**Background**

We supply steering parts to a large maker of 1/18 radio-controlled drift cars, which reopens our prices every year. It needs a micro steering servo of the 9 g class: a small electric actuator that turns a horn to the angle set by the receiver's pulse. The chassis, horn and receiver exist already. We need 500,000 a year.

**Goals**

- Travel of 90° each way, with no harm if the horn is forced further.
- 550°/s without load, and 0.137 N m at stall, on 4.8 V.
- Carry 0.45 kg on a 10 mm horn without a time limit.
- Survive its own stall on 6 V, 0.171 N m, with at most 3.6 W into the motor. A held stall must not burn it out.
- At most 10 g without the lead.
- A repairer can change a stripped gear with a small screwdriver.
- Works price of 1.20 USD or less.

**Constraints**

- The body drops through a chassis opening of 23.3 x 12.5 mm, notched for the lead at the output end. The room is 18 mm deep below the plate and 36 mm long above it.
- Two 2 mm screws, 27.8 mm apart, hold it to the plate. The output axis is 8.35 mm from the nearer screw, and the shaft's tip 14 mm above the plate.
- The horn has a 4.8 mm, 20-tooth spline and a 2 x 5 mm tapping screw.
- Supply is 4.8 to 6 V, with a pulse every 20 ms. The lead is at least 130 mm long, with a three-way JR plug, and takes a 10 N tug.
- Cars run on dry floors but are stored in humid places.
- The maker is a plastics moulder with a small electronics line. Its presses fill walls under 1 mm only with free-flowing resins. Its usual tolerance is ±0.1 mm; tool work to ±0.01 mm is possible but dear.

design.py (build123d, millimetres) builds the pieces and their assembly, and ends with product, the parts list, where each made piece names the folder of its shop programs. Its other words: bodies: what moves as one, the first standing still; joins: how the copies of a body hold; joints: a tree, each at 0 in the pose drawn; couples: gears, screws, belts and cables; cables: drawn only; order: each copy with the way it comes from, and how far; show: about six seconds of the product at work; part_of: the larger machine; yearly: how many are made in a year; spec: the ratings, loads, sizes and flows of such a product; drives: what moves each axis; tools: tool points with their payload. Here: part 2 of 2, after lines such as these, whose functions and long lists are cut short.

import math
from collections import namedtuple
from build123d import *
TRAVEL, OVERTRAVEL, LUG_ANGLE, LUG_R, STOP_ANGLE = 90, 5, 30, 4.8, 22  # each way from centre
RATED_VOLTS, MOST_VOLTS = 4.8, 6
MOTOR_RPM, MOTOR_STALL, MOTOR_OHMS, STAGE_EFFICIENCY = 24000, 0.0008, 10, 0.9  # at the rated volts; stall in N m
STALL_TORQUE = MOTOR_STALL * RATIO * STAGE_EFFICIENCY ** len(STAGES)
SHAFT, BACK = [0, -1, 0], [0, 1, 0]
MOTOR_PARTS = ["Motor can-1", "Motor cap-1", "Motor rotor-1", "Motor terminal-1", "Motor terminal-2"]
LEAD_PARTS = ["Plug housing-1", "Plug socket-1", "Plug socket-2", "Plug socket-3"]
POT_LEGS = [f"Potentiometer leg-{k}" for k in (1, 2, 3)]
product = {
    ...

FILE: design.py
    "order": [
        {"put": ["Middle case-1"]},
        {"put": ["Gear pin-1"], "from": SHAFT, "travel": 6},
        {"put": ["Potentiometer body-1", "Potentiometer rotor-1", *POT_LEGS], "from": BACK, "travel": 22},
        {"put": [*MOTOR_PARTS, "Motor pinion-1"], "from": BACK, "travel": 16},
        {"put": ["First gear-1"], "from": SHAFT, "travel": 12},
        {"put": ["Second gear-1"], "from": SHAFT, "travel": 12},
        {"put": ["Third gear-1"], "from": SHAFT, "travel": 10},
        # The output is pushed on while the spindle can still be backed from below
        {"put": ["Output gear-1"], "from": SHAFT, "travel": 8},
        {"put": ["Top cover-1"], "from": SHAFT, "travel": 16},
        {"group": "wired board", "steps": [{"put": ["Control board-1"]}, {"put": LEAD_PARTS, "from": [0, 0, 1], "travel": 10}]},
        # The board goes over the terminals and legs, with the lead in its notch; all eight joints face the open side
        {"put": ["@wired board"], "from": BACK, "travel": 5},
        {"put": ["Bottom cover-1"], "from": BACK, "travel": 8},
        {"put": [f"Case screw-{k}" for k in (1, 2, 3, 4)], "from": BACK, "travel": 22},
    ],
    "show": [
        {"move": {"output": TRAVEL}, "seconds": 1.2},
        {"move": {"output": -TRAVEL}, "seconds": 2},
        {"move": {"output": 30}, "seconds": 1.2},
        {"move": {"output": -30}, "seconds": 0.8},
        {"move": {"output": 0}, "seconds": 0.8},
    ],
    "part_of": "1/18 radio-controlled drift car",
    # The load is the stall torque on the highest supply
    "spec": {"grams": 9, "volts": MOST_VOLTS, "watts": MOST_VOLTS ** 2 / MOTOR_OHMS,
             "loads": [{"joint": "output", "newton_metres": round(STALL_TORQUE * MOST_VOLTS / RATED_VOLTS, 3)}]},
}
